**Background**

Operators of substations and process plants send people round every day to read gauges and check for hot joints. They want a wheeled patrol robot that drives the route outdoors, looks at each point with a zoom camera and a thermal camera, and shares the roads with staff on foot.

**Goals**

- Drive at 5 km/h or more on asphalt and firm gravel, and climb a 15 % ramp.
- Keep all wheels on the ground with one of them 35 mm higher than the rest.
- Clear a 50 mm cable cover between the wheels, even when the robot bounces on rough ground.
- Turn round in one sweep on a 4 m road.
- Carry both camera modules, 0.5 kg together, with level lenses at least 800 mm above the ground.
- Aim them all round, for any number of turns the same way, and 80° up and down. Return to an aim within 0.25°.
- Patrol six hours on a charge.
- Stand still within 1 m from full speed when someone is in the way ahead. Stop on touch at the front and the rear, and on an emergency button. None of this may depend on the main computer.
- Let staff push a dead robot away by hand.

**Constraints**

- At most 1,300 mm long, 750 mm wide, also in a turn, and 1,150 mm high at any camera aim.
- At most 100 kg.
- Rain and dust: IP54.
- Wheels will strike kerbs.
- One technician must reach the electronics without lifting gear.
- 100 robots a year, at a middle price for professional equipment.

Processes and suppliers are open.

## Design

**What the route asks of the machine**

I size at the 100 kg limit.

- Ramp: 981 N × 0.148 + 29 N of rolling drag = 174 N, or 26 N m at wheels of 150 mm radius.
- Kerb: twice the robot's weight, 2 kN, at one tyre.
- Rough ground: three times gravity on the frame.

**1. Steer the front wheels instead of skidding**

Four driven wheels without steering are simpler. On the spot they drag sideways: 0.8 × 981 N × 0.295 m = 231 N m. Across a 464 mm track that is 500 N, or 75 N m, a side. Steered wheels roll, so one motor does the driving.

The wheelbase is 590 mm. At lock the inner wheel stands at 30.3° and the outer at 25.5°. The front bumper then sweeps a circle of about 3.4 m.

Turning the tyres at rest, with the brakes off so that they can roll round their kingpins, takes about 0.8 × 245 N × 20 mm = 4 N m each, 8 together. The servo gives 0.45 × 50 × 0.9 = 20 N m.

**2. One motor, one differential**

A 400 W, 3,000 rpm motor drives a 30:1 reducer. That gives 100 rpm, 1.57 m/s, and 1.27 × 30 × 0.9 = 34 N m against the 26 needed. The peak is 85 N m.

Half of the peak on a half shaft's 12 mm flats is about 125 MPa, taken as a 12 mm round, so the shafts are 42CrMo4. The motor's spring-applied brake has a hand lever that releases it on a dead robot.

**3. A front axle that rocks**

Double wishbones would need more arms and joints, and springs soft enough to let one wheel rise 35 mm. I use a beam axle that rocks 5° each way on a centre pin: 464 × sin 5° = 40 mm under one wheel. The pin sits in a cradle on two leading links. The rear axle is rigid with its links.

- A 2 kN kerb blow acts 232 mm out. Behind the beam, each link carries a brass thrust screw 105 mm out, set 0.1 mm from a stainless rub plate. That screw takes 2 × 232 / 105 = 4.4 kN, and the pin sees a 2.4 kN pull. The wheel's axis lies 30 mm above the beam, which adds 60 N m of bending.
- The same blow bends the 15 mm front spindle over 52 mm: 104 N m, 314 MPa. This also calls for 42CrMo4.
- The springs are 15 mm shorter when fitted: 8.5 × 15 = 128 N in front and 7.2 × 15 = 108 N at the rear.
- A packer cuts the front bump stroke to 12.5 mm, so that a rocked and steered tyre clears its arch.

**4. A steel frame that is also the bay's floor**

Rails of 20 × 40 × 1.5 mm tube hang under a 4 mm deck. Taking 100 kg at three times gravity in the middle of the 470 mm between damper mounts gives 173 N m a rail, about 100 MPa in S235. The dampers hang from the deck plate, 49 mm outside the nose rails' centres in front and 41 mm outside the side rails' at the rear; its bending there has to be worked out. An aluminium frame would be lighter, but the mass limit doesn't need it, and steel is easier to weld and repair.

The 9.8 kg battery lies low between the axles. It slides out to the left on two runners when that side panel is off and the four screws under it are out.

**5. Keeping rain out of a body that opens**

The electronics stand on the deck. Shelves, pocket walls, a nose shelf and a tail bulkhead close the bay against the wheel wells. The white shell stands on a sponge strip round the belt, and foam filters back its vents.

A hinged shell would have to clear the mast. This one lifts 155 mm up the mast column and rests on two pins, once the mast covers are off. It has 1.5 mm of play on the belt, with a rubber pad at each of its twelve screws, because welded sheet won't fit closer.

**6. A fixed mast and a worm-driven head**

A fixed column puts the tilt axis at 929 mm, so nothing needs to telescope. It is 60 mm square with 3 mm walls, and holds the slip ring and the leads.

Each pod weighs about 1.2 kg. If both are 10 mm out of balance, they need 0.24 N m plus seal drag. A stepper alone runs at 0.125 N m and lets go without power. Through a 40:1 worm it gives 0.125 × 40 × 0.4 = 2 N m, and the 4.1° lead angle holds the aim. Gear play of 0.04 mm at 20 mm radius is 0.11°.

The slip ring allows endless pan. A pin in the tilt shaft stops the pods at 91.5°, before a lens bezel reaches the collar.

**7. A stop that needs no computer**

The stop button, both safety edges and two forward ultrasonic transducers end at a two-channel safety relay. It cuts the contactor, the drive's torque and the head motors, and closes the wheel brakes through the brake unit's stop input.

From 1.57 m/s, 0.15 s of reaction takes 0.24 m. Down the ramp gravity takes 1.45 m/s² away from the brakes. With 2.85 m/s² on the level, the stop would grow to 0.24 + 0.88 = 1.12 m there. The brake unit's stop pressure is therefore set for 2.85 + 1.45 = 4.3 m/s² on the level, 430 N at the tyres. The robot then stops in 0.24 + 0.43 = 0.67 m down the ramp and 0.24 + 0.29 = 0.53 m on the level. This takes an average grip of 0.44 over the four tyres; whether they grip that well in the wet is to be tested.

The edges give 25 mm, enough only at a crawl: from 0.2 m/s down the ramp, 10 + 7 = 17 mm are needed. Close to an obstacle and in reverse, the relay therefore allows no more than 0.2 m/s.

Both edges are 650 mm wide. With 586 mm in front, the inner tyre at full lock would stand about 28 mm further out than the edge, and 586 + 2 × 28 = 642 mm covers it. With 500 mm at the rear, the rear tyres would stand about 23 mm further out on each side.

**8. Energy**

The 48 V, 20 Ah pack holds 960 Wh, or 160 W for six hours. Driving takes about 60 W and the electronics about 70 W. That leaves 30 W for steering, braking and aiming with a new pack; ageing to 80 % takes 32 W.

**Leads that move**

Axle cables and brake hoses pass grommets in the deck and hang in slack loops. Camera leads pass the slip ring, take a loose turn round the hollow tilt shaft and run through it into the pods. Leads to the antenna, display and depth camera have loops that follow the lifted shell.

**Making 100 a year**

- Frame: sawn tube and laser-cut steel, welded and powder coated. The rear axle's mounting faces, pilot bores, dowel slots and link holes are machined after welding.
- Shell, belt and panels: 1.5 mm aluminium 5052, laser-cut and folded. Inside radii equal the thickness, except for the wide bends at nose and tail. Shell and belt screw holes are drilled after welding.
- Shafts, pins, hubs and worms: turned. Knuckles, collar, caps and bezels: milled.
- Pods: one finned 6063 extrusion with tray slots and tie-rod ports drawn in.
- Head housing: investment casting in A356. Its bearing bosses run up to the roof so that the core draws.
- Sensor and display housings: printed ASA, 3 mm walls. Louvre: printed PA12. Moulds wouldn't pay.
- Bought: wheels, dampers, calipers, drive, servo, steppers, slip ring, battery, cameras and control units.

**Assembly and service**

1. Weld and coat the frame, axles, belt and shell.
2. Build both axles aside and hang them on their pivots and dampers.
3. Fit the guards, battery, deck units and harness.
4. Bolt on the column; fit the belt and side panels; lower the shell.
5. Build the pan and tilt unit on the bench. Test every slip ring way before the top plate hides it.
6. Screw the unit to the column, close the mast covers, fit the wheels and set the toe.

**Check against the brief**

- Speed: met, 5.7 km/h. Ramp: met, 34 N m against 26, at a grip of about 174 / 490 = 0.36 on the driven tyres.
- One wheel raised: met, 40 mm.
- Cable cover: met standing, 77 mm. With the rear dampers closed and the front ones extended it is about 56 mm, less what the tyres give: to be tested; if that is over 6 mm, the rear guard's heel must rise.
- Turning: met, about 3.4 m.
- Cameras: met, at 929 mm; the modules weigh 0.44 kg, and 0.5 kg would add under 0.01 N m to the tilt drive's 0.24, of 2.
- Aim: met, endless pan and 90° each way. Return within 0.25°: to be tested.
- Six hours: to be tested with a new pack. Aged to 80 %, it gives 128 W against 130, so it must be larger or the load smaller.
- Stopping within 1 m: 0.53 m worked out on the level and 0.67 m down the ramp, both to be tested, also in the wet. Touch stop: not shown yet. Over the width of the two edges, which cover the tyres, it takes 10 + 5 = 15 mm of the 25 on the level and 10 + 7 = 17 mm down the ramp, if relay and brakes react in 0.05 s. That has to be measured, also right at the edges' ends; beyond 0.09 s the crawl must be slower. Button and independence from the computer: met by the circuit.
- Pushing by hand: to be tested; the brake unit must also free the wheels without power, which its specification doesn't say yet.
- Length: met, 1,138 mm. Width: met, 650 mm over the edges; the tyres take about 638 mm at full lock. Height: met, 973 mm level and about 1,038 mm at the worst aim, with the lenses turned about 70° up.
- Mass: estimated at 85 kg, to be tested on the scale.
- IP54 and kerb strikes: to be tested. Steering in a kerb strike: missed, 190 N m at the crank against 40.
- Access without lifting gear: met, 155 mm of lift for a shell of about 4 kg (0.7 m² of sheet and the housings).
- Price: not costed; parts and hours have to be added up before release.

**What I accept, and what stays open**

- The front has only 9.5 mm of free bump travel, and the worst tyre position leaves about 1 mm to the arch. Welded sheet and tyres vary by more, so this stays open: the arch must be cut wider.
- The inner wheel turns 4.8° further than the outer, where true rolling asks for 6.6°, so the tyres scrub a little at lock.
- The head has no slip clutch and no output encoder, so a hard knock goes into the gears; what their teeth bear is still to be calculated.
- The plug under the pan shaft must be made to our drawing.
- The flanks have no touch sensing; whether the robot can catch someone beside it in a turn must be assessed before release.

**What must change before release**

The model that follows doesn't have this change yet, nor the wider front arches and the larger battery or smaller load named above.

- Steering has no brake, and a 2 kN kerb blow, 64 mm outside the kingpin, makes 128 N m there and, over the tie rod's lever arms near full lock, 128 × 49 / 33 = 190 N m at the crank, against the servo's peak of 40, so it can throw the wheels over to their stop. A self-locking gear between servo and crank must hold that blow, with a hand release for pushing a dead robot; its room, as only 3 mm lies between the two now, the servo's torque and speed through it and the load on the tie rods have to be worked out.

design.py (build123d, millimetres) builds the pieces and their assembly, and ends with product, the parts list, where each made piece names the folder of its shop programs. Its other words: bodies: what moves as one, the first standing still; joins: how the copies of a body hold; joints: a tree, each at 0 in the pose drawn; stops: copies that meet at the end of a range; loops: pins that close a linkage; couples: gears, screws, belts and cables; rolls: how it runs on the floor; springs: their two ends; cables: drawn only; order: each copy with the way it comes from, and how far; show: about six seconds of the product at work; along: threaded on before the wire is fixed; yearly: how many are made in a year; spec: the ratings, loads, sizes and flows of such a product; drives: what moves each axis; tools: tool points with their payload. Part 1 of 6:

FILE: design.py
"""Patrol robot. x points to the rear, y to the robot's right, z up; the origin is on the floor, midway between the axles."""
import math
from functools import cache

from build123d import *


CUT = Mode.SUBTRACT
SIDES = (-1, 1)  # left, right
PITCH = {2.5: 0.45, 3: 0.5, 4: 0.7, 5: 0.8, 6: 1, 8: 1.25, 10: 1.5, 12: 1.75}
CLEAR = {2.5: 2.9, 3: 3.4, 4: 4.5, 5: 5.5, 6: 6.6, 8: 9, 10: 11}
CLINCH_HOLE, CLINCH_HOLE_M6 = 5.4, 8.7  # for M4 and M6 self-clinching nuts
SEAT_GRIP = 0.02  # N7 seats for bearings in aluminium
EDGE_BREAK = 0.3  # cut edges of shell, belt, panels, trims, mast covers, floor and guards are brushed or tumbled to this radius; drawn square

# Upper shell: sizes of the inside of the sheet
SKIN = 1.5
NOSE_X, CREASE_X, TAIL_X = -476.5, -158, 481.5
WALL = ((177, 354, 0), (177, 366.5, 0), (155, 388.5, 0.025), (162.5, 426, 0.052), (141, 493, 0.07))  # foot, rim, waist, shoulder, deck edge: y and z at the crease, rise to the rear
NOSE_TAPER = 0.06
NOSE_TOP_Z, NOSE_DECK_X, NOSE_ROLL = 395.5, -397, 30
TAIL_DECK_X, TAIL_ROLL = 404, 34
CHEEK_Y = (103, 94)  # inner edge of each cheek at its foot and its knee
CHEEK_BEVEL, CHEEK_APEX_X, CHEEK_SILL_Y = 16, -409, (68, 82.5)  # how far back the bevel meets the sensor housing, where it runs out, and the inner edge of the sill that floors it
PLINTH_H = 49
PLINTH_FRONT = (-108, 103, -65, -66, 87)  # foot x and y, x of the foot's corner at the wall, top x and y
PLINTH_REAR = (175, 92, 135, 137, 84)
FRONT_VENTS = dict(x=-389, pitch=21.5, count=9, width=10, lean=10, above_waist=10, height=(17, 21))
REAR_VENTS = ((42, 49), (105, 39), (159, 27), (199, 18), (230, 14), (255, 10), (274, 9), (294, 9), (314, 9), (334, 9), (354, 9), (374, 9))  # start, width
REAR_VENT_LEAN = 0.5
CHEEK_VENTS = dict(y=(111, 124, 137), z=(367, 385), width=6, lean=2)
FILTER_X, FILTER_T, FILTER_MARGIN = ((-396, -184), (28, 392)), 6, 3  # foam behind the side vents; its distance from the folds
CHEEK_FILTER = ((107.5, 143.3), (366.3, 388))  # y and z of the foam behind the cheek vents
RIM_SCREW_Z, RIM_SCREW_X, NOSE_SCREW_Y, TAIL_SCREW_Y = 360, (-394, -124, 127, 413), 147, 102
RIM_HOLE, RIM_PAD = 5, (10, 2)  # shell and belt are drilled after welding, in a pair of jigs; a rubber pad fills the gap at each screw
RIM_SEAL, RIM_SEAL_SQUEEZE = (2.5, 5.5), 0.8  # from the top edge of the belt's ledge outward; how far the shell's foot sinks into it

# Belt
BELT_Y, BELT_Z, BELT_TOP_Z, BELT_FLANGE_Z = 220, 327.5, 352, 366
BELT_FRONT_X, BELT_REAR_X, BELT_NOSE_Z = -490.5, 506.5, 337.5
BELT_LEAN, BELT_PLAY = 0.545, 1.5
FRONT_ARCH = ((-86, 297), (-141, 297), (-148, 324, 12), (-405, 324, 25), (-439, 294))
REAR_ARCH = ((480, 273), (428, 322, 25), (198, 322, 20), (174, 243), (166, 243))
CHIN_Y, CHIN_Z, CHIN_X = 107, 267, -464
EMBLEM = (((-14, 327), (14, 327), (0, 304)), ((20, 317), (28, 317), (19, 299), (11, 299)), ((-20, 317), (-28, 317), (-19, 299), (-11, 299)))
LAMP_Y, LAMP_Z = 145, 308
LAMP = ((-15, -16, 3), (-15, 6, 4), (-10, 11), (47, 11), (41, 3), (5, -5, 8), (-5, -17, 3))
SONAR_Y, SONAR_Z, SONAR_D, SONAR_RING_D, SONAR_RING_T, SONAR_SCREWS = 168, 302, 24, 40, 3, 16
SOCKET_Y, POWER_Y, STOP_Y, BUTTON_HOLE = -130, 131, 159, 16.2
LOUVRE_Y, LOUVRE_Z = (112, 143, 115), (326, 273, 255)  # top, widest, bottom
LOUVRE_DEPTH, LOUVRE_PITCH = 22, 12
LOUVRE_STUDS, LUG_T = ((131, 315), (151, 281)), 5
SHELF_X, SHELF_Y, SHELF_SCREW_X = (-440, 461), (148, 214.5), (-250, 170, 400)
NOSE_SHELF_LAP, NOSE_WAYS, SONAR_WAY_Y, PILOT_WAY_Y, LEAD_WAY_D = 20, ((-462, -LAMP_Y), (-462, LAMP_Y), (-462, 104)), 106, -152, 10  # grommets in nose shelf and bulkhead

# Side panels
PANEL_TOP, PANEL_CREASE, PANEL_FOOT = (137, 220.5, 326), (174, 226, 241), (132, 207, 107)  # rear corners
PANEL_RISE = 0.04
PANEL_ARCH = (259, 153, (139, 190))  # clears the tyre at full bump: z where it starts, x at the crease, lowest corner
PANEL_FRONT = ((-87, 326), (-140, 295), (-98, 98))
PANEL_INNER_Y = 173
POCKET_X, POCKET_Y = (PANEL_FRONT[0][0] - 4, PANEL_TOP[0] - 2), SHELF_Y[1] - 26  # room in each shelf for the panel's flange and its nuts
LEDGE_SCREW_X, LEDGE_SCREW_Y, SILL_SCREW_X, SILL_SCREW_Z, SILL_SLOT = (-65, 108), 207, (-57, 86), 120, 11
TRIM_T = 2
TRIM_UPPER, TRIM_LOWER = ((-41, 325), (-112, 284, 14)), ((-88, 143, 14), (136, 155), (135, 139), (-106, 130))

# Black housings
VISOR_PROFILE = ((-478, 354), (-478, 418), (-403, 516), (-280, 516))
VISOR_Y, VISOR_LEAN, VISOR_BEVEL, VISOR_BLEND, VISOR_SLOT, VISOR_SLOT_Z = 80, 0.19, (14, 20), 3.5, (86, 19), 387
VISOR_SCREWS = ((-372, -27), (-372, 27), (-310, -27), (-310, 27))
ANTENNA_X = -347
VISOR_GAP, VISOR_BEAD, SHELL_WAY_D = 1.5, 3, 30  # the cheeks follow the housing's flanks at this gap, and a bead of sealant closes it; grommets under both housings
HUMP_X, HUMP_Y, HUMP_FOOT_Z, HUMP_H, HUMP_BEVEL, HUMP_CORNER, HUMP_BEAD = (308, 469), 55, 424, 19, 10, 17, 1.5
DISPLAY, DISPLAY_Z = (62, 68), 484
DISPLAY_FACE, DISPLAY_PLAY = (55.8, 61.8, 4.9), 0.4  # width, height and corner of the face that stands in the window; the room round it, which sealant fills
HUMP_SCREWS = ((335, -36), (335, 36), (368, -36), (368, 36))
PRINT_WALL = 3

# Mast
MAST_X, MAST_TOP_Z, MAST_FOOT_Z = 36, 807, 557
MAST_TOP, MAST_FOOT = (63, 72, 15), (77, 84.5, 21)  # half length, half width, corner
MAST_SCREW_X, MAST_SCREW_Z = 43, (569, 640, 711, 782)
STRIP_W, STRIP_T = 30, 4
LIP_Y, LIP_H, LIP_STUD_Y = 61, 30, 53
PLINTH_WAY, KERB = (67, 76.5, 15), (3, 6)  # the opening that passes the collar, and the rubber strip that keeps water from it
BRIM_GAP, DRAIN_GAP, MAST_SEAL_T = 1.5, 2.5, 3  # the covers end under the collar's brim, on a foam strip round the pan plate, and drain at their foot
PROP, PROP_Y, PROP_Z, PROP_STOW = (6, 170), 20, 727, (12, 37, 728)  # pins that hold the lifted shell: their holes in the column, and where they are kept

# Chassis
TUBE, RAIL_H, TUBE_WALL, TUBE_R = 20, 40, 1.5, 2.5
AXLE_X, AXLE_Z, WHEEL_Y = 295, 150, 232
RAIL_Y, NOSE_RAIL_Y, RAIL_Z = 124, 74, 285  # tube centres; underside of the rails
POST_X, POST_Z = (-447, -96, 118, 463), 150
LOW_Z = POST_Z - RAIL_H
ARM_L, BUMPER_Z, REAR_BAR_L = 72, 140, 650  # both safety edges are 650 wide, and cover the tyres at full lock too
FRONT_BAR = (227.5, 50, 60, 30)  # half of the straight, angle, radius, end
DECK_T, DECK_X, DECK_Y = 4, (-445, 468), 168
DECK_Z = RAIL_Z + RAIL_H + DECK_T
DECK_WAYS = ((-165, 0), (200, -30), (200, 30), (-385, 0), (-55, -88))  # grommets
WAY_D, FAN_AT, FAN_HOLE, FAN_SCREWS, GUARD_WIRE = 32, (400, 0), 74, 35.75, 1
FAN_H, FAN_FILTER = 25, (10, 2)  # a filter lies between the fan and its outlet: its height, and that of its ribs
FAN_Z = DECK_Z + FAN_FILTER[0]
PANEL_T, FLOOR_T, FLOOR_TAIL_X, TAB_T = 1.5, 2, 160, 4
REAR_WALL_Z, REAR_WALL_SLOTS, NOSE_BOX = 227, (238, 263), (-191, 104)
GUARD_Y, GUARD_SCREW_Y, GUARD_SCREW_Z, GUARD_FOOT_X = 110, 72, 234, 146
GUARD_PROFILE = ((241, 130), (432, 79), (166, 108))  # top and knee z; heel; front end
REAR_WINDOWS = (((91, 208), (73, 208), (57, 187), (75, 187)), ((51, 208), (33, 208), (9, 180), (27, 180)))
POST_HOLE, POST_HOLE_Z = 6, (210, 240)  # vents for welding, well below the bumper's greatest moment; in the front posts they take M4 rivet nuts
FRONT_GUARD = ((-437, 282), (-437, 200), (-418, 130), (-350, 97))
FRONT_WING = (132, -396, 275)  # y and x of its tip, z of its top
GUARD_EYE = ((40, 241), (22, 241), (11, 227), (29, 227))
RANGER_D, RANGER_BODY, RANGER_STUDS, RANGER_EAR = 13.6, (17, 16), 13, 4  # an ultrasonic transducer looks ahead through each eye of the front guard

PIVOT_Z, FRONT_PIVOT, REAR_PIVOT = 122, (-126, 105), (148, 165)  # x, y
LINK_W, LINK_H, FRONT_LINK_END, REAR_LINK_END = 20, 25, -260, 268
BUSH = (10, 14, 18, 2, 12)  # bore, outside, flange, flange height, length
BUSH_PLAY, PIVOT_PLAY = 0.1, 0.6  # each side: in a milled yoke, and between welded pivot tabs
PIVOT_T, PIVOT_SHOULDER = 5, 35
DAMPER_L, DAMPER_EYE, DAMPER_TOP_Z, EYE_BALL = 158, 20, 312, 15  # the eye's fork is 20 inside
EYE_W, EYE_SHIM = 18, (8, 14, 1)  # an eye enters its welded and coated fork with 2 of play; a DIN 988 shim on each side, picked in steps of 0.1, then fills it
FRONT_DAMPER, REAR_DAMPER = (-228, 123), (242, 165)  # x of the upper eye, y
FRONT_EYE = (-AXLE_X, DAMPER_TOP_Z - math.sqrt(DAMPER_L ** 2 - (FRONT_DAMPER[0] + AXLE_X) ** 2))
REAR_EYE = (REAR_DAMPER[0] + DAMPER_L * math.sin(math.radians(33)), DAMPER_TOP_Z - DAMPER_L * math.cos(math.radians(33)))
SPRING = dict(wire=4, outer=34, free_length=111, fitted_length=96)
SPRING_COILS = (11, 13)  # front 8.5 N/mm and 128 N, rear 7.2 N/mm and 108 N: they carry the body at this height
SPRING_SEAT, DROOP, BUMP = 24, 14, 18  # below the upper eye; the damper's stroke each way
BUFFER, BUFFER_SQUEEZE, PACKER_T = (20, 10), 3, 5.5  # the stroke ends on a rubber; in front a packer shortens it, so that a rocked and steered tyre clears its arch, and leaves 9.5 free
ROLL = 5  # the front axle rocks so far each way: 40 under one wheel leaves all four on the ground
ROCKER_BUSH, ROCKER_SHANK, ROCKER_HOUSING = (20, 24, 28, 2, 20), 24, (32, -257, -197)  # housing: diameter, from and to along x
CRADLE_X, CRADLE_T, CRADLE_R, ROLL_STOP = (-250, -212), 8, 22, (48, 11)  # the nose of each axle tab: reach, and height at its tip
RUB_PLATE, THRUST_SCREW, THRUST_PLAY = (28, 30), (10, 30, 6.4), 0.1  # width and height; screw: thread, length, head. A 2 kN kerb blow at one tyre goes into the link behind it, 4.4 kN, and only pulls at the rocker pin

BEAM, BEAM_WALL, BEAM_Z = 30, 2, 120
KINGPIN_Y, KNUCKLE_T, KNUCKLE_H, FORK_T = 168, 24, 50, 10
YOKE_WEB, YOKE_EAR, YOKE_NOSE = (22.5, 35), 10, 13  # from the kingpin; the outer wheel's knuckle stops on the web 1.2 degrees past full lock
STEER_ARM, STEER_ARM_H, STEER_ARM_STEP = (48, 25), 16, 46
KINGPIN, KINGPIN_Z, KINGPIN_SCREW_Y = (10, 30), 7.7, 17  # a pin above and a pin below the spindle; where they start, and their set screws
KINGPIN_PLAY, KINGPIN_FLAT, KINGPIN_THREAD = 0.04, (4.3, 6, 0.5), (5, 7)  # play in the pressed-in bush, whose bore closes to 10 H7; flat: from the axis, length, corner; pulling thread
CRANK, CRANK_T, BALL_RISE, BALL_THREAD = (55, 10), 6, 13, 16.5
CRANK_DOWEL, CRANK_DOWEL_OUT, CRANK_DOWEL_PLAY = (5, 10), 4, 0.02  # ISO 2338 h8: they slide into the servo's H7 holes, and stand out into the crank
CRANK_SEAT_DEPTH, CRANK_SLOT_L = 4.3, 7  # a blind hole and a blind radial slot take the dowels and keep them in
SERVO_D, SERVO_H, SERVO_SCREWS, SERVO_CIRCLE = 80, 42, (25, 22), 24
SERVO_Z = BEAM_Z + BEAM / 2 + TAB_T
BALL_Z = AXLE_Z + STEER_ARM_H / 2 + BALL_RISE
CRANK_Z = BALL_Z + BALL_RISE

# Hubs and brakes
STUD_CIRCLE, RIM_T, DISC_CIRCLE, DISC_D, DISC_T = 72, 9, 44, 126, 3
HUB_Y, HUB_L, HUB_D, HUB_FLANGE, HUB_PILOT_D = 208, 38, 56, (90, 24, 32), 40  # flange: diameter, from, to
CALIPER_EARS, CARRIER_Y = ((66, -28), (66, 28)), 180
SPINDLE_D, FRONT_BEARING, REAR_BEARING = 15, (15, 32, 9), (20, 42, 12)  # 6002 and 6004
HUB_WASHER = (13, 35, 5)  # DIN 6340
TYRE_R, TYRE_W, RIM_R, BEAD_R, TREAD_PITCHES = 150, 83, 97, 89, 24

# Rear axle
AXLE_TUBE, AXLE_FLANGE, AXLE_PLATE_T = (45, 4), (76, 7, 61), 5  # flange: diameter, thickness, screw circle
REDUCER_PILOT, PILOT_LEAD_IN, TUBE_SPIGOT, WELD_STOCK, DRIVER_WAY = 30, 0.5, (42.16, 2), 1, 9.5  # each half axle is faced, bored, slotted and reamed in one fixture after welding
FLANGE_PIN, FLANGE_PIN_OUT, FLANGE_PIN_ANGLE, FLANGE_SLOT = (5, 10), 4, 45, (7, 5.02, 4.3)  # an ISO 2338 m6 dowel stands out of the reducer into a blind radial slot, which keeps it in: length, width, depth
REDUCER_Y, REDUCER_RISE, COUNTER_AT, MOTOR_AT, MOTOR_SCREWS = 38, 10, 47, 88.5, 32
CUP_D, CUP_FLANGE, CUP_L = 50, (72, 6), 20
SHAFT_START_Y, SHAFT_FLATS, KEY = 12, (16, 12, 22), (6, 20)  # flats: diameter, across, length

# Mast column and pan drive
FOOT, FOOT_T, FOOT_SCREW_AT = 60, 6, 48  # half width; the screws from the column's axis
COLUMN, COLUMN_WALL, COLUMN_PORT, TOP_PLATE, TOP_PLATE_Z = 60, 3, (24, 45), (58, 64, 12), 745
COLUMN_FLANGE, COLUMN_SCREWS, DRAIN_D = (47, 35, 44), (40, 27), 8  # half length, half width, hole
PILLAR_AT, PILLAR_H, SLIP_RING_CIRCLE, SLIP_RING_L, SLIP_RING_T, ROTOR_L, PLUG_L = (40, 56), 50, 35, 33, 4, 11, 12
ROTOR_D, ROTOR_FLAT, PLUG_SHELL, PLUG_SLOT = 8.4, 3.2, (14, 8), (3, 1.5)  # the plug's shell lies against the pan shaft's end, with two lugs in a slot across it: width, depth
PAN_PLATE, PAN_PLATE_T = (61, 70, 14), 6
PAN_PLATE_Z = MAST_TOP_Z - PAN_PLATE_T
HEAD_BEARING, HEAD_SEAL, SHAFT_BORE = (17, 30, 7), (20, 30, 5), 10  # 6903
PAN_CUP = (36, 40, 60, 5, 50, 44)  # pilot, barrel, flange, its height, screw circle, length
PAN_FLANGE = (40, 5, 30)  # diameter, height, screw circle
PAN_LEAD_IN = (19, 1)  # takes the seal's lip up the pan shaft's shoulder, and starts at the least shoulder of a 6903: diameter, length
MODULE, WHEEL_TEETH, WORM_D, WHEEL_W, BACKLASH = 1, 40, 14, 10, 0.04  # 0.11 degrees, set by the jack screws (pan) and the shim (tilt)
WORM_LEAD = math.pi * MODULE
LEAD_ANGLE = math.degrees(math.atan(MODULE / WORM_D))
WHEEL_PITCH_R = MODULE * WHEEL_TEETH / 2 / math.cos(math.radians(LEAD_ANGLE))
WORM_CENTRES = WHEEL_PITCH_R + WORM_D / 2
JACK_BLOCK, JACK_Y, JACK_SCREW_X, JACK_FIXING_X, SHIM_T = (40, 10), -60.5, 14, 5, 0.5
WHEEL_HUB = (28, 15, 21, 24)  # hub diameter and end, nose diameter and end
WORM_X = (-20, -10, 10, 23, 28, 35)  # hub, thread from and to, journal from and to, tip
BRACKET_X, BRACKET_Y, BRACKET_BACK = (-24.5, -20.5, 22, 28), 22, (-27, -19)
BRACKET_SCREWS, BRACKET_BOLTS, NEMA_17, HALL_Y, HALL_L = (-11, 12), (-19, 22), (15.5, 22), -10, 18
STEPPER_BOARD, STEPPER_BOARD_HOLES, PAN_BOARD_Y = (68, 44), (30, 18), 44
STEPPER_SOCKETS = {"supply": (-28, 0), "motor": (-14, 17), "home": (14, 17)}

# Collar, head and pods
BRIM = (65, 74, 15.5, 2)  # roofs the top edge of the mast covers
COLLAR = ((60.5, 70.5, 13, 21), (57.5, 66, 12, 32))  # half length, half width, corner, top
COLLAR_ROOM, COLLAR_SCREWS = (38, 50, 8), (46, 36)
RING, RING_H, RING_BEVEL, RING_BORE = (57.5, 66.5, 12), 11, 6, 44
HEAD, BASE_Z, BASE_T, BASE_BEVEL, GASKET_T = (55.5, 65.5, 6), 851, 10, 4, 0.8
HEAD_Z = BASE_Z + BASE_T + GASKET_T
TILT_Z, HEAD_EAVES_Z, HEAD_TOP_Z, HEAD_TOP_X, HEAD_ROUND = 929, 927, 973, 31, 14
HEAD_WALL, HEAD_BOSS_Y, HEAD_SCREWS = (5, 4, 7), 51.5, (47, 57)  # faces, sides, roof
HEAD_FINS, HEAD_SLOTS = (15, 7.6, 3.6, 4), (8, 14.3, 8, 2, 868, 920)  # count, pitch, width, depth, from, to
CAST_R = 0.8  # inside corners of the casting
LAND_D, MOTOR_RELIEF = 6.5, (925, 3)  # the housing stands on four metal lands; where the room over the tilt motor ends, and its slope's run
TILT_RANGE, TILT_STOP, STOP_PIN, STOP_PIN_Y, STOP_RIB = 90, 91.5, (5, 6, 18), 47.5, (13.5, 19, 44.5)  # the pods stop before a bezel reaches the collar; pin: diameter, from and to; ribs: x from and to, y
STOP_PIN_L, STOP_PIN_HOLE = STOP_PIN[2] - STOP_PIN[1], STOP_PIN[0] - 0.02  # an ISO 2338 m6 dowel, pressed into a hole that is reamed under size
TILT_WHEEL_Y, TILT_BOARD_Y = 28, -32
POD_Y, POD, POD_CORNER, POD_ROOM, POD_X, POD_MITRE = 120, 38, 17, 32, (-82, 83), 4.5
POD_FINS, POD_BOLTS, POD_LEDGE, TRAY_T = (8, 4.6, 2.2, 1.5), 25, 20.5, 2
CAP, CAP_T, BEZEL_T, BEZEL_LEAN, LENS_D, WINDOW = (35.5, 35.5, 14), 6.5, 15, 9, 44, (48, 2)
SLEEVE_NUT_SEAT, TIE_BOLT_L = 2.5, 175
TILT_HUB_D, TILT_HUB_CIRCLE = 36, 27
TILT_HUB_Y = (HEAD[1] + 1, POD_Y - POD + POD_FINS[3])
TRAY_X, TRAY_SCREWS, TRAY_JACKS, TRAY_PLAY = (-80, 82.8), (-62, -28), (-45, 60), 0.3
TRAY_Y = TRAY_PLAY - POD_LEDGE  # its underside, with the tray jacked up in its slots
CAMERA_BACK, CAMERA_SOCKET, CAMERA_PLUG = -20, (12, 8, 6), (6, 14)  # socket: outboard, up, length; the plug is slim enough for the tilt shaft's window and bore

# Electrical units on the deck: x, y, length, width, height, half distance of the two screws
UNITS = {"Computer": (-275, 58, 150, 110, 52, 82), "Router": (-265, -95, 100, 66, 26, 57), "Brake unit": (-365, -58, 70, 56, 62, 42), "Inertial unit": (-160, 90, 36, 36, 16, 25),
         "Drive controller": (240, -95, 130, 70, 38, 72), "Contactor": (362, -100, 48, 44, 52, 31), "Fuse box": (-165, -95, 44, 40, 34, 29), "Converter": (215, 100, 90, 62, 32, 52),
         "Safety relay": (30, 104, 130, 76, 38, 72), "Precharge relay": (100, -104, 56, 36, 30, 35), "Ranging unit": (-85, 14, 84, 60, 34, 49)}
BOARD, BOARD_AT, BOARD_HOLES, BOARD_T, STANDOFF_H = (130, 84), (350, 100), (60, 37), 1.6, 8
SOCKETS = {"supply": (-57, 0), "right lamp": (-44, 35), "left lamp": (-32, 35), "safety": (-12, 35), "right sonar": (24, 35), "left sonar": (42, 35),
           "pan": (-45, -35), "head": (-28, -35), "computer": (-13, -35), "drives": (0, -35), "fan": (27, -35), "display": (41, -35)}  # on the vehicle board
BATTERY, BATTERY_X, BATTERY_SCREWS = (184, 240, 142), 11, (60, 90)  # with a side panel off it slides out between sill and rail
RUNNER = (36, 300, 21)  # width, length, height
BATTERY_KEY, BATTERY_HANDLE = (25, 16, 10), (20, 100, 30, 12)  # key: x, width, length; handle: x, span, reach, bar
BATTERY_Z, BATTERY_SOCKET_Z = LOW_Z + RUNNER[2], 100


# ---------------------------------------------------------------- Features that many pieces share

def around(items):
    return list(zip(items, [*items[1:], items[0]]))


def outline(points, plane=Plane.XY):
    """A closed sketch. A third number rounds that corner."""
    with BuildSketch(plane) as sketch:
        Polygon(*[p[:2] for p in points], align=None)
        for x, y, radius in (p for p in points if len(p) > 2):
            fillet(sketch.vertices().sort_by_distance((x, y, 0))[0], radius)
    return sketch.sketch


def octagon(x, y, corner):
    return [(x, y - corner), (x - corner, y), (corner - x, y), (-x, y - corner), (-x, corner - y), (corner - x, -y), (x - corner, -y), (x, corner - y)]


def grid(x, y):
    return [(-x, -y), (x, -y), (x, y), (-x, y)]


def ring(diameter, count, start=45):
    return [(diameter / 2 * math.cos(a), diameter / 2 * math.sin(a)) for a in (math.radians(start + k * 360 / count) for k in range(count))]


def across(y):
    """The plane at y, sketched in x and z. It extrudes toward -y."""
    return Plane.XZ.offset(-y)


def block(x, y, z, mode=Mode.ADD):
    with Locations((sum(x) / 2, sum(y) / 2, sum(z) / 2)):
        Box(abs(x[1] - x[0]), abs(y[1] - y[0]), abs(z[1] - z[0]), mode=mode)


def rods(diameter, start, end, spots=((0, 0),), plane=Plane.XY, mode=Mode.ADD):
    """Cylinders square to the plane."""
    with Locations(*[plane.location * Pos(u, v, (start + end) / 2) for u, v in spots]):
        Cylinder(diameter / 2, abs(end - start), mode=mode)


def holes(diameter, start, end, spots=((0, 0),), plane=Plane.XY):
    rods(diameter, start, end, spots, plane, CUT)


def turned(profile, mode=Mode.ADD):
    """A profile of (diameter, z), revolved about z."""
    revolve(outline([(p[0] / 2, *p[1:]) for p in profile], Plane.XZ), Axis.Z, mode=mode)


def tapped(size, depth, spots, plane):
    """Blind threads into the plane, drilled three pitches deeper."""
    holes(size, 0, -depth, spots, plane)
    holes(size - PITCH[size], 0, -depth - 3 * PITCH[size], spots, plane)


def facing(origin, normal):
    normal = Vector(normal).normalized()
    return Plane(origin, x_dir=Vector(0, 1, 0).cross(normal) if abs(normal.X) > 0.5 else Vector(1, 0, 0) - normal * normal.X, z_dir=normal)


def other_side(part):
    with BuildPart() as piece:
        add(mirror(part, Plane.XZ, mode=Mode.PRIVATE))
    return piece.part


# ---------------------------------------------------------------- Sheet metal

def normal_of(corners, out=None):
    points = [Vector(*p[:3]) for p in corners]
    normal = sum((a.cross(b) for a, b in around(points)), Vector()).normalized()
    return -normal if out and normal.dot(Vector(out)) < 0 else normal


def common_edge(first, second):
    """The sides of two facets that lie on each other, and whether they run the same way."""
    for i, (a, b) in enumerate(around([Vector(*p[:3]) for p in first])):
        way = (b - a).normalized()
        for j, (c, d) in enumerate(around([Vector(*p[:3]) for p in second])):
            ends = sorted(((c - a).dot(way), (d - a).dot(way)))
            if max((c - a).cross(way).length, (d - a).cross(way).length) < 1e-4 and min(ends[1], (b - a).length) - max(ends[0], 0) > 1:
                return i, j, (d - c).dot(way) > 0


def set_back(corners, backs):
    """The facet's corners after its bent sides have moved in."""
    normal, points, moved = normal_of(corners), [Vector(*p[:3]) for p in corners], []
    ways = [(b - a).normalized() for a, b in around(points)]
    for k, point in enumerate(points):
        before, after = backs.get((k - 1) % len(points), 0), backs.get(k, 0)
        moved.append(point + (ways[k] * before - ways[k - 1] * after) / ways[k - 1].cross(ways[k]).dot(normal) if before or after else point)
    return moved


def folded(thickness, facets, out, rolls=None):
    """Sheet laid on the facets, on the side "out" of the first. Each further facet is bent from an earlier one,
    at an inside radius of one thickness, or at rolls[its number]. A fourth number rounds a corner."""
    facets, rolls, bends = [list(f) for f in facets], rolls or {}, []
    if normal_of(facets[0]).dot(Vector(out)) < 0:
        facets[0].reverse()
    backs = [{} for _ in facets]
    for k in range(1, len(facets)):
        parent = next(j for j in range(k) if common_edge(facets[j], facets[k]))
        if common_edge(facets[parent], facets[k])[2]:
            facets[k].reverse()
        i, j, _ = common_edge(facets[parent], facets[k])
        a, b = (Vector(*p[:3]) for p in around(facets[parent])[i])
        way, up, next_up = (b - a).normalized(), normal_of(facets[parent]), normal_of(facets[k])
        angle = math.atan2(up.cross(next_up).dot(way), up.dot(next_up))
        radius = rolls.get(k, thickness) if angle > 0 else -rolls.get(k, thickness) - thickness
        backs[parent][i] = backs[k][j] = radius * math.tan(angle / 2)
        bends.append((parent, i, k, j, a, b, up, angle, radius))
    flats, solids = [set_back(f, back) for f, back in zip(facets, backs)], []
    for corners, points in zip(facets, flats):
        plane = Plane(points[0], z_dir=normal_of(corners))
        face = outline([(*tuple(plane.to_local_coords(p))[:2], *c[3:]) for p, c in zip(points, corners)], plane).face()
        solids.append(Solid.extrude(face, plane.z_dir * thickness))
    for parent, i, k, j, a, b, up, angle, radius in bends:
        (p, q), (s, r), way = around(flats[parent])[i], around(flats[k])[j], (b - a).normalized()
        axis = Axis(p - up * radius, way * math.copysign(1, angle))
        strip = lambda u, v, n, low, high: Wire.make_polygon([u + n * low, v + n * low, v + n * high, u + n * high])
        if k in rolls:  # a wide bend follows the slanted edges on both sides of it
            ends = [Edge.make_bezier(u, corner, v, weights=[1, math.cos(angle / 2), 1]) for u, corner, v in ((p, a, r), (q, b, s))]
            spokes = [(u := ends[0] @ (n / 8), v := ends[1] @ (n / 8), u - axis.position - way * (u - axis.position).dot(way)) for n in range(9)]
            spokes = [(u, v + (spoke.normalized() * radius + axis.position + way * (v - axis.position).dot(way) - v), spoke.normalized()) for u, v, spoke in spokes]
            drum = Solid.revolve(Face(strip(p - way * 50, q + way * 50, up, 0, thickness)).rotate(axis, -5), math.degrees(angle) + 10, axis)
            solids += (drum & Solid.make_loft([strip(u, v, n, -1, thickness + 1) for u, v, n in spokes])).solids()
        else:
            start, end = max(0, (r - p).dot(way)), min((q - p).dot(way), (s - p).dot(way))
            solids.append(Solid.revolve(Face(strip(p + way * start, p + way * end, up, 0, thickness)), abs(math.degrees(angle)), axis))
    add(solids[0].fuse(*solids[1:], tol=1e-4) if bends else solids[0])


def windows(shapes, radius=0, reach=3.2):
    """Cut-outs, each square to the facet that its corners lie on."""
    cutters = []
    for corners in shapes:
        plane = Plane(corners[0], z_dir=normal_of(corners))
        points = [tuple(plane.to_local_coords(Vector(p)))[:2] for p in corners]
        cutters.append(Solid.extrude(outline([(*p, radius) if radius else p for p in points], plane.offset(-reach)).face(), plane.z_dir * 2 * reach))
    add(cutters, mode=CUT)


def pierce(diameter, seats, reach=3.2):
    with Locations(*[seat.location for seat in seats]):
        Cylinder(diameter / 2, 2 * reach, mode=CUT)


def flip(corners):
    return [(p[0], -p[1], *p[2:]) for p in corners]


def whole(half):
    """A facet across the centre line, from its right half."""
    return [*half, *flip(half)[::-1]]


def both(seats):
    """Seats on the right side, with their twins on the left before them."""
    return [*[facing(flip([tuple(s.origin)])[0], flip([tuple(s.z_dir)])[0]) for s in seats], *seats]


def on_facet(corners, x=None, y=None, z=None):
    """The point of a facet's plane that has the two given coordinates."""
    normal, start = tuple(normal_of(corners)), corners[0]
    k = [x, y, z].index(None)
    rest = sum(n * (v - s) for n, v, s in zip(normal, (x, y, z), start) if v is not None)
    return tuple(start[k] - rest / normal[k] if v is None else v for v in (x, y, z))


def between(a, b, level):
    """The point of the line from a to b at which level(point) is nought."""
    share = level(a) / (level(a) - level(b))
    return tuple(u + (v - u) * share for u, v in zip(a, b))


# ---------------------------------------------------------------- Upper shell

def line_z(line, x):
    return WALL[line][1] + WALL[line][2] * (x - CREASE_X)


def deck_z(x):
    return line_z(4, x)


def wall(x, z):
    """The point of the shell's right wall at x and z."""
    y = WALL[0][0] + NOSE_TAPER * min(x - CREASE_X, 0)
    for k in range(4):
        lean = (WALL[k + 1][0] - WALL[k][0]) / (WALL[k + 1][1] - WALL[k][1])
        y += lean * max((z if k == 3 else min(z, line_z(k + 1, x))) - line_z(k, x), 0)
    return x, y, z


def wall_line(line, x):
    return wall(x, line_z(line, x))


def wall_meets(line, foot, head):
    """Where a fold of the wall runs into the slope from foot to head."""
    x, _, z = between(foot, head, lambda p: p[2] - line_z(line, p[0]))
    return wall(x, z)


NOSE_KNEE, NOSE_BROW = wall(NOSE_X, NOSE_TOP_Z), wall_line(4, NOSE_DECK_X)
TAIL_KNEE, TAIL_BROW = wall_line(1, TAIL_X), wall_line(4, TAIL_DECK_X)
NOSE_SHOULDER = wall_meets(3, NOSE_KNEE, NOSE_BROW)
TAIL_WAIST, TAIL_SHOULDER = (wall_meets(line, TAIL_KNEE, TAIL_BROW) for line in (2, 3))
DECK_UP = Vector(-WALL[4][2], 0, 1).normalized()


def plinth_corner(foot_x, foot_y, wall_x, top_x, top_y):
    """A corner facet of the plinth: inner foot, outer foot, outer top, inner top."""
    inner = (foot_x, foot_y, deck_z(foot_x) + SKIN + 0.05)
    outer = wall(wall_x, deck_z(wall_x) + SKIN + 0.05)
    top = (top_x, top_y, deck_z(top_x) + PLINTH_H)
    far = tuple(Vector(top) + Vector(outer) - Vector(inner))
    return [inner, outer, between(top, far, lambda p: p[1] - wall(p[0], p[2])[1]), top]


PLINTH_A, PLINTH_B = plinth_corner(*PLINTH_FRONT), plinth_corner(*PLINTH_REAR)
RIM_SEATS = [facing(wall(x, RIM_SCREW_Z), (-NOSE_TAPER * (x < CREASE_X), 1, 0)) for x in RIM_SCREW_X]
NOSE_SEATS = both([facing((NOSE_X, NOSE_SCREW_Y, RIM_SCREW_Z), (-1, 0, 0))])
TAIL_SEATS = both([facing((TAIL_X, TAIL_SCREW_Y, RIM_SCREW_Z), (1, 0, 0))])
deck_seats = lambda spots: [facing((x, y, deck_z(x)), DECK_UP) for x, y in spots]


@cache
def make_shell_front_right():
    crease, nose, v = [wall_line(k, CREASE_X) for k in range(5)], [wall_line(k, NOSE_X) for k in range(3)], FRONT_VENTS
    vents = []
    for k in range(v["count"]):
        x, height = v["x"] + k * v["pitch"], v["height"][0] + (v["height"][1] - v["height"][0]) * k / (v["count"] - 1)
        low = line_z(2, x) + v["above_waist"] - 1
        vents.append([wall(x, low), wall(x + v["width"], low), wall(x + v["width"] + v["lean"], low + height), wall(x + v["lean"], low + height)])
    with BuildPart() as piece:
        folded(SKIN, [[NOSE_SHOULDER, crease[3], crease[4], (*NOSE_BROW, NOSE_ROLL)], [nose[2], crease[2], crease[3], NOSE_SHOULDER, NOSE_KNEE],
                      [nose[1], crease[1], crease[2], nose[2]], [nose[0], crease[0], crease[1], nose[1]]], (0, 1, 0))
        windows(vents)
        pierce(RIM_HOLE, RIM_SEATS[:1])
    return piece.part


@cache
def make_shell_rear_right():
    crease, foot = [wall_line(k, CREASE_X) for k in range(5)], wall_line(0, TAIL_X)
    plinth = [wall_line(4, PLINTH_REAR[2] + 1.5), wall(PLINTH_B[2][0] - 0.4, PLINTH_B[2][2] - 0.05), PLINTH_A[2], wall_line(4, PLINTH_FRONT[2] - 1.5)]
    low, high = lambda x: line_z(2, x) + 8, lambda x: line_z(2, x) + 15 + x * 0.043
    vents = [[wall(x, low(x)), wall(x + w, low(x + w)), wall(x + w - (lean := REAR_VENT_LEAN * (high(x) - low(x))), high(x + w)), wall(x - lean, high(x))] for x, w in REAR_VENTS]
    with BuildPart() as piece:
        folded(SKIN, [[crease[3], TAIL_SHOULDER, (*TAIL_BROW, TAIL_ROLL), *plinth, crease[4]], [crease[2], TAIL_WAIST, TAIL_SHOULDER, crease[3]],
                      [crease[1], TAIL_KNEE, TAIL_WAIST, crease[2]], [crease[0], foot, TAIL_KNEE, crease[1]]], (0, 1, 0))
        windows(vents)
        pierce(RIM_HOLE, RIM_SEATS[1:])
    return piece.part


def filter_seat(k):
    """The plane of the wall between waist and shoulder, and the foam's corners in it. Its z points inward."""
    x0, x1 = FILTER_X[k]
    corners = [wall(x, line_z(line, x) + up * FILTER_MARGIN) for x, line, up in ((x0, 2, 1), (x1, 2, 1), (x1, 3, -1), (x0, 3, -1))]
    plane = Plane(corners[0], x_dir=Vector(corners[1]) - Vector(corners[0]), z_dir=normal_of(corners, (0, -1, 0)))
    return plane, [tuple(plane.to_local_coords(Vector(p)))[:2] for p in corners]


def vent_filter(k):
    with BuildPart() as piece:
        extrude(outline(filter_seat(k)[1]), FILTER_T)
    return piece.part


def make_cheek_filter():
    (y0, y1), (z0, z1) = CHEEK_FILTER
    with BuildPart() as piece:
        block(((y0 - y1) / 2, (y1 - y0) / 2), (z0, z1), (0, FILTER_T))
    return piece.part


def make_shell_front_left():
    return other_side(make_shell_front_right())


def make_shell_rear_left():
    return other_side(make_shell_rear_right())


flank = lambda x, z: (x, VISOR_Y - VISOR_LEAN * (z - VISOR_PROFILE[0][1]) + VISOR_GAP, z)  # where the sheet ends beside the sensor housing
CHEEK = [(NOSE_X, CHEEK_Y[0], WALL[0][1]), (NOSE_X, CHEEK_Y[1], NOSE_TOP_Z), flank(NOSE_DECK_X, deck_z(NOSE_DECK_X))]
CHEEK_APEX = flank(*between(CHEEK[1], CHEEK[2], lambda p: p[0] - CHEEK_APEX_X)[::2])
knee, heel = between(CHEEK[0], CHEEK[1], lambda p: p[2] - NOSE_TOP_Z + 1), flank(NOSE_X + CHEEK_BEVEL, CHEEK[0][2])
CHEEK_GROOVE = [CHEEK[0], knee, on_facet([CHEEK[0], knee, heel], y=flank(0, knee[2])[1], z=knee[2]), heel]
CHEEK_FILLET = [CHEEK[1], CHEEK_APEX, CHEEK_GROOVE[2]]
SHELL_WAYS = [*deck_seats([(ANTENNA_X, 0)]), facing((between(TAIL_KNEE, TAIL_BROW, lambda p: p[2] - DISPLAY_Z)[0], 0, DISPLAY_Z), normal_of(whole([TAIL_KNEE, TAIL_BROW]), (1, 0, 0)))]


@cache
def make_shell_nose():
    """The front deck, with a cheek on each side of the sensor housing."""
    v, notch = CHEEK_VENTS, NOSE_DECK_X + 14
    face = [CHEEK[0], wall_line(0, NOSE_X), wall_line(1, NOSE_X), wall_line(2, NOSE_X), NOSE_KNEE, CHEEK[1]]
    slope = [CHEEK[1], NOSE_KNEE, NOSE_SHOULDER, NOSE_BROW, CHEEK[2], CHEEK_APEX]
    deck = whole([flank(notch, deck_z(notch)), CHEEK[2], NOSE_BROW, wall_line(4, CREASE_X), wall_line(4, PLINTH_FRONT[2] - 2)])
    vents = [[(NOSE_X, y + dy, z) for dy, z in ((0, v["z"][0]), (v["width"], v["z"][0]), (v["width"] - v["lean"], v["z"][1]), (-v["lean"], v["z"][1]))] for y in v["y"]]
    with BuildPart() as piece:
        folded(SKIN, [deck, slope, flip(slope), face, flip(face), CHEEK_GROOVE, flip(CHEEK_GROOVE)], (0, 0, 1), {1: NOSE_ROLL, 2: NOSE_ROLL})
        windows([*vents, *map(flip, vents)])
        pierce(RIM_HOLE, NOSE_SEATS)
        pierce(CLEAR[4], deck_seats(VISOR_SCREWS))
        pierce(SHELL_WAY_D, SHELL_WAYS[:1])  # for the antenna's lead
    return piece.part


@cache
def make_cheek_fillet():
    """Closes the bevel between a cheek's slope and the sensor housing."""
    with BuildPart() as piece:
        folded(SKIN, [[tuple(p) for p in set_back(CHEEK_FILLET, {0: 0.02, 2: 0.1})]], (-1, -1, 1))
    return piece.part


def make_cheek_sill():
    """Floors the groove between a cheek and the sensor housing, and stands on the rim seal"""
    face, x, top = [tuple(Vector(p) + normal_of(CHEEK_GROOVE, (-1, 0, 0)) * SKIN) for p in CHEEK_GROOVE], NOSE_X - SKIN, CHEEK[0][2] + SKIN
    with BuildPart() as piece:
        extrude(outline([on_facet(face, x=x, z=top)[:2], on_facet(face, y=CHEEK_SILL_Y[1], z=top)[:2], (x, CHEEK_SILL_Y[0])]), SKIN, dir=(0, 0, 1))
    return piece.part


def make_shell_tail():
    with BuildPart() as piece:
        folded(SKIN, [whole([wall_line(4, PLINTH_REAR[2] + 2), TAIL_BROW]), whole([TAIL_BROW, TAIL_SHOULDER, TAIL_WAIST, TAIL_KNEE]),
                      whole([TAIL_KNEE, wall_line(0, TAIL_X)])], (0, 0, 1), {1: TAIL_ROLL})
        pierce(RIM_HOLE, TAIL_SEATS)
        pierce(CLEAR[4], deck_seats(HUMP_SCREWS))
        pierce(SHELL_WAY_D, SHELL_WAYS[1:])  # for the display's lead
    return piece.part


def make_plinth():
    top = whole([PLINTH_A[3], PLINTH_A[2], PLINTH_B[2], PLINTH_B[3]])
    end = lambda corner: whole([(x, y - 0.3, z) for x, y, z in corner[::3]])
    with BuildPart() as piece:
        folded(SKIN, [top, end(PLINTH_A), end(PLINTH_B), PLINTH_A, flip(PLINTH_A), PLINTH_B, flip(PLINTH_B)], (0, 0, 1))
        windows([[on_facet(top, x=MAST_X + x, y=y) for x, y in octagon(*PLINTH_WAY)]], 3)
    return piece.part


# ---------------------------------------------------------------- Mast covers

def mast_section(z, way):
    """Seam, side corner and face corner of the right quarter of a cover at height z; way is -1 in front."""
    share = (z - MAST_FOOT_Z) / (MAST_TOP_Z - MAST_FOOT_Z)
    x, y, corner = (a + (b - a) * share for a, b in zip(MAST_FOOT, MAST_TOP))
    return [(MAST_X + way * 0.3, y, z), (MAST_X + way * (x - corner), y, z), (MAST_X + way * x, y - corner, z)]


MAST_SIDE = [*mast_section(MAST_TOP_Z, 1)[:2], *mast_section(MAST_FOOT_Z, 1)[1::-1]]
MAST_SEATS = [facing(on_facet(MAST_SIDE, x=MAST_SCREW_X, z=z), normal_of(MAST_SIDE, (0, 1, 0))) for z in MAST_SCREW_Z]


def mast_foot(way, rise):
    """The same three points, by rise above the plinth."""
    return [between(a, b, lambda p: p[2] - deck_z(p[0]) - PLINTH_H - SKIN - rise) for a, b in zip(mast_section(MAST_TOP_Z, way), mast_section(MAST_FOOT_Z, way))]


def lip_seat(way, lift):
    x, _, z = mast_foot(way, LIP_H / 2 + lift)[2]
    return facing((x, 0, z), (way, 0, (MAST_FOOT[0] - MAST_TOP[0]) / (MAST_TOP_Z - MAST_FOOT_Z)))


LIP_SEATS = [lip_seat(-1, 0.5), lip_seat(1, 0.1)]  # lifted until an edge touches the sloping plinth
LIP_STUD_SEATS = [facing(LIP_SEATS[0].origin + Vector(0, s * LIP_STUD_Y, 0), LIP_SEATS[0].z_dir) for s in SIDES]


def make_plinth_lip():
    """The front one holds the mast covers. With these off, the shell is lifted 155 and hangs on two pins through lips and column"""
    with BuildPart() as piece:
        block((-LIP_H / 2, LIP_H / 2), (-LIP_Y, LIP_Y), (0, STRIP_T))
        holes(CLEAR[3], 0, STRIP_T, [(0, s * LIP_STUD_Y) for s in SIDES])
        holes(CLEAR[PROP[0]], 0, STRIP_T, [((LIP_SEATS[1].origin.Z - LIP_SEATS[0].origin.Z) / 2, s * PROP_Y) for s in SIDES])
    return piece.part


def mast_cover(way):
    top, foot = mast_section(MAST_TOP_Z - BRIM_GAP, way), mast_foot(way, DRAIN_GAP)
    corner, side = [top[2], top[1], foot[1], foot[2]], [top[1], top[0], foot[0], foot[1]]
    folded(SKIN, [whole([top[2], foot[2]]), corner, flip(corner), side, flip(side)], (way, 0, 0))


def make_mast_front():
    with BuildPart() as piece:
        mast_cover(-1)
        pierce(3, LIP_STUD_SEATS)
    return piece.part


def make_mast_rear():
    with BuildPart() as piece:
        mast_cover(1)
        pierce(CLEAR[4], both(MAST_SEATS))
    return piece.part


STRIP_SPOTS = [(0, (seat.origin - MAST_SEATS[0].origin).length) for seat in MAST_SEATS]


def make_mast_strip():
    """Backs the seam of the mast covers"""
    with BuildPart() as piece:
        block((9 - STRIP_W, 9), (-8, STRIP_SPOTS[-1][1] + 8), (0, STRIP_T))
        holes(4, 0, STRIP_T, STRIP_SPOTS)
    return piece.part


# ---------------------------------------------------------------- Belt

INSET = SKIN + BELT_PLAY  # the belt's flanges stand inside the shell's rim
flange = lambda x, z=BELT_TOP_Z: (x, WALL[0][0] - INSET + NOSE_TAPER * min(x - CREASE_X, 0), z)
skirt = lambda x, z, *radius: (x, BELT_Y - BELT_LEAN * (BELT_Z - z), z, *radius)

LEDGE_PLANE = [skirt(BELT_FRONT_X, BELT_Z), skirt(BELT_REAR_X, BELT_Z), flange(TAIL_X - INSET), flange(CREASE_X)]
LEDGE_NOSE = on_facet(LEDGE_PLANE, x=BELT_FRONT_X, z=BELT_NOSE_Z)
LEDGE_UP = normal_of(LEDGE_PLANE, (0, 0, 1))
LEDGE_SEATS = [facing(on_facet(LEDGE_PLANE, x=x, y=LEDGE_SCREW_Y), LEDGE_UP) for x in LEDGE_SCREW_X]
CHIN = [skirt(BELT_FRONT_X, FRONT_ARCH[-1][1]), skirt(*FRONT_ARCH[-1]), (CHIN_X, CHIN_Y, CHIN_Z), (BELT_FRONT_X, CHIN_Y, CHIN_Z)]
TAIL_LEDGE = whole([skirt(BELT_REAR_X, BELT_Z), flange(TAIL_X - INSET)])
ledge_seat = lambda y: facing(on_facet(TAIL_LEDGE, x=(BELT_REAR_X + TAIL_X - INSET) / 2 + 0.5, y=y), normal_of(TAIL_LEDGE, (1, 0, 0)))
nose_seat = lambda y, z: facing((BELT_FRONT_X, y, z), (-1, 0, 0))
tail_seat = lambda y, z: facing((BELT_REAR_X, y, z), (1, 0, 0))
upstand = lambda a, b: [flange(a), flange(b), flange(b, BELT_FLANGE_Z), flange(a, BELT_FLANGE_Z)]
SONAR_SEATS = [tail_seat(s * SONAR_Y, SONAR_Z) for s in SIDES]
SONAR_SCREW_SEATS = [tail_seat(s * SONAR_Y, SONAR_Z + k * SONAR_SCREWS) for s in SIDES for k in (-1, 1)]
LOUVRE_SEATS = [tail_seat(s * y, z) for s in SIDES for y, z in LOUVRE_STUDS]
LAMP_SEATS = [nose_seat(s * LAMP_Y, LAMP_Z) for s in SIDES]


@cache
def make_belt_right():
    front = [skirt(BELT_FRONT_X, BELT_Z), skirt(FRONT_ARCH[0][0], BELT_Z), *[skirt(*p) for p in FRONT_ARCH], CHIN[0]]
    rear = [skirt(BELT_REAR_X, BELT_Z), skirt(BELT_REAR_X, REAR_ARCH[0][1]), *[skirt(*p) for p in REAR_ARCH], skirt(PANEL_TOP[0] - 7, BELT_Z)]
    gore = [LEDGE_NOSE, between(LEDGE_NOSE, flange(CREASE_X), lambda p: p[0] - CREASE_X + 25), flange(CREASE_X - 25), flange(NOSE_X + INSET)]
    with BuildPart() as piece:
        folded(SKIN, [[*LEDGE_PLANE, LEDGE_NOSE], front, rear, CHIN, gore,
                      upstand(CREASE_X + 10, TAIL_X - 12), upstand(NOSE_X + 12, CREASE_X - 120)], (0, 0, 1))
        pierce(CLINCH_HOLE, [seat.offset(-INSET) for seat in RIM_SEATS])
        pierce(CLEAR[4], LEDGE_SEATS)
    return piece.part


def make_belt_left():
    return other_side(make_belt_right())


def make_belt_nose():
    corner = flange(NOSE_X + INSET)
    lip = [(corner[0], NOSE_SCREW_Y + 7, z) for z in (BELT_TOP_Z, BELT_FLANGE_Z)] + [(corner[0], CHEEK_Y[0] + 6, z) for z in (BELT_FLANGE_Z, BELT_TOP_Z)]
    with BuildPart() as piece:
        folded(SKIN, [whole([LEDGE_NOSE, skirt(BELT_FRONT_X, BELT_Z), CHIN[0], CHIN[3]]), whole([LEDGE_NOSE, corner]), lip, flip(lip)], (-1, 0, 0))
        windows([[(BELT_FRONT_X, y, z) for y, z in shape] for shape in EMBLEM])
        pierce(10.2, LAMP_SEATS)
        pierce(CLINCH_HOLE, [seat.offset(-INSET) for seat in NOSE_SEATS])
    return piece.part


def make_belt_tail():
    ear = [(BELT_REAR_X, LOUVRE_Y[0], BELT_Z), skirt(BELT_REAR_X, BELT_Z), skirt(BELT_REAR_X, LOUVRE_Z[1]), (BELT_REAR_X, LOUVRE_Y[1] + 1, LOUVRE_Z[1])]
    with BuildPart() as piece:
        folded(SKIN, [TAIL_LEDGE, ear, flip(ear), whole([(TAIL_X - INSET, WALL[0][0] - 10, z) for z in (BELT_TOP_Z, BELT_FLANGE_Z)])], (1, 0, 1))
        pierce(BUTTON_HOLE, [ledge_seat(y) for y in (SOCKET_Y, POWER_Y, STOP_Y)])
        pierce(SONAR_D + 0.4, SONAR_SEATS)
        pierce(CLEAR[2.5], SONAR_SCREW_SEATS)
        pierce(3, LOUVRE_SEATS)
        pierce(CLINCH_HOLE, [seat.offset(-INSET) for seat in TAIL_SEATS])
    return piece.part


def make_rim_seal():
    """A strip on the belt's ledge, all round, under the foot of shell and sensor housing. It is drawn as it lies"""
    rim = whole([flange(x) for x in (NOSE_X + INSET, CREASE_X, TAIL_X - INSET)])
    ups = [normal_of(facet, (0, 0, 1)) for facet in ([LEDGE_NOSE, *rim[:2]], LEDGE_PLANE, TAIL_LEDGE, whole([LEDGE_NOSE, rim[0]]))]
    line = lambda z, outs: outline([tuple(p)[:2] for p in set_back(rim, {k: -outs[side] for k, side in enumerate((0, 1, 2, 1, 0, 3))})], Plane.XY.offset(z))
    ledge = lambda z: line(z, [((BELT_TOP_Z - z) * up.Z + SKIN) / math.hypot(up.X, up.Y) for up in ups])
    top, low = WALL[0][1] + RIM_SEAL_SQUEEZE, BELT_TOP_Z - 3
    with BuildPart() as piece:
        for out, mode in zip(RIM_SEAL[::-1], (Mode.ADD, CUT)):
            extrude(line(low, [out] * 4), top - low, dir=(0, 0, 1), mode=mode)
        loft([ledge(low), ledge(BELT_TOP_Z + SKIN)], ruled=True, mode=CUT)
    return piece.part


def make_nose_shelf():
    """Closes the electronics bay between the belt's nose and the deck"""
    with BuildPart() as piece:
        extrude(outline(whole([(BELT_FRONT_X, SHELF_Y[1] - 3), (BELT_FRONT_X + 3, SHELF_Y[1] - 0.3), (SHELF_X[0], SHELF_Y[1] - 0.3), (SHELF_X[0], SHELF_Y[0] - 0.3), (SHELF_X[0] + NOSE_SHELF_LAP, SHELF_Y[0] - 0.3)])), SKIN)
        holes(LEAD_WAY_D, 0, SKIN, NOSE_WAYS)
    return piece.part


TAIL_UP = normal_of(TAIL_LEDGE, (1, 0, 0))
BULKHEAD = Plane(Vector(TAIL_X - INSET, 0, BELT_TOP_Z) + Vector(0, 1, 0).cross(TAIL_UP) * 3.5, x_dir=-TAIL_UP, z_dir=TAIL_UP.cross(Vector(0, 1, 0)))  # square to the tail's ledge; z points into the bay, y to the left
BULKHEAD_WAYS = [(11, -y) for y in (SOCKET_Y, POWER_Y, STOP_Y, -SONAR_WAY_Y, SONAR_WAY_Y, PILOT_WAY_Y)]


def make_bulkhead():
    """Closes the electronics bay between the tail's ledge and the deck"""
    depth = (BULKHEAD.origin.Z - DECK_Z) / TAIL_UP.Z
    side = lambda x: on_facet(LEDGE_PLANE, x=0, z=BULKHEAD.from_local_coords((x, 0, SKIN)).Z)[1]
    with BuildPart() as piece:
        extrude(outline(whole([(0, side(0)), (depth, side(depth))])), SKIN, dir=(0, 0, 1))
        holes(LEAD_WAY_D, 0, SKIN, BULKHEAD_WAYS)
    return piece.part
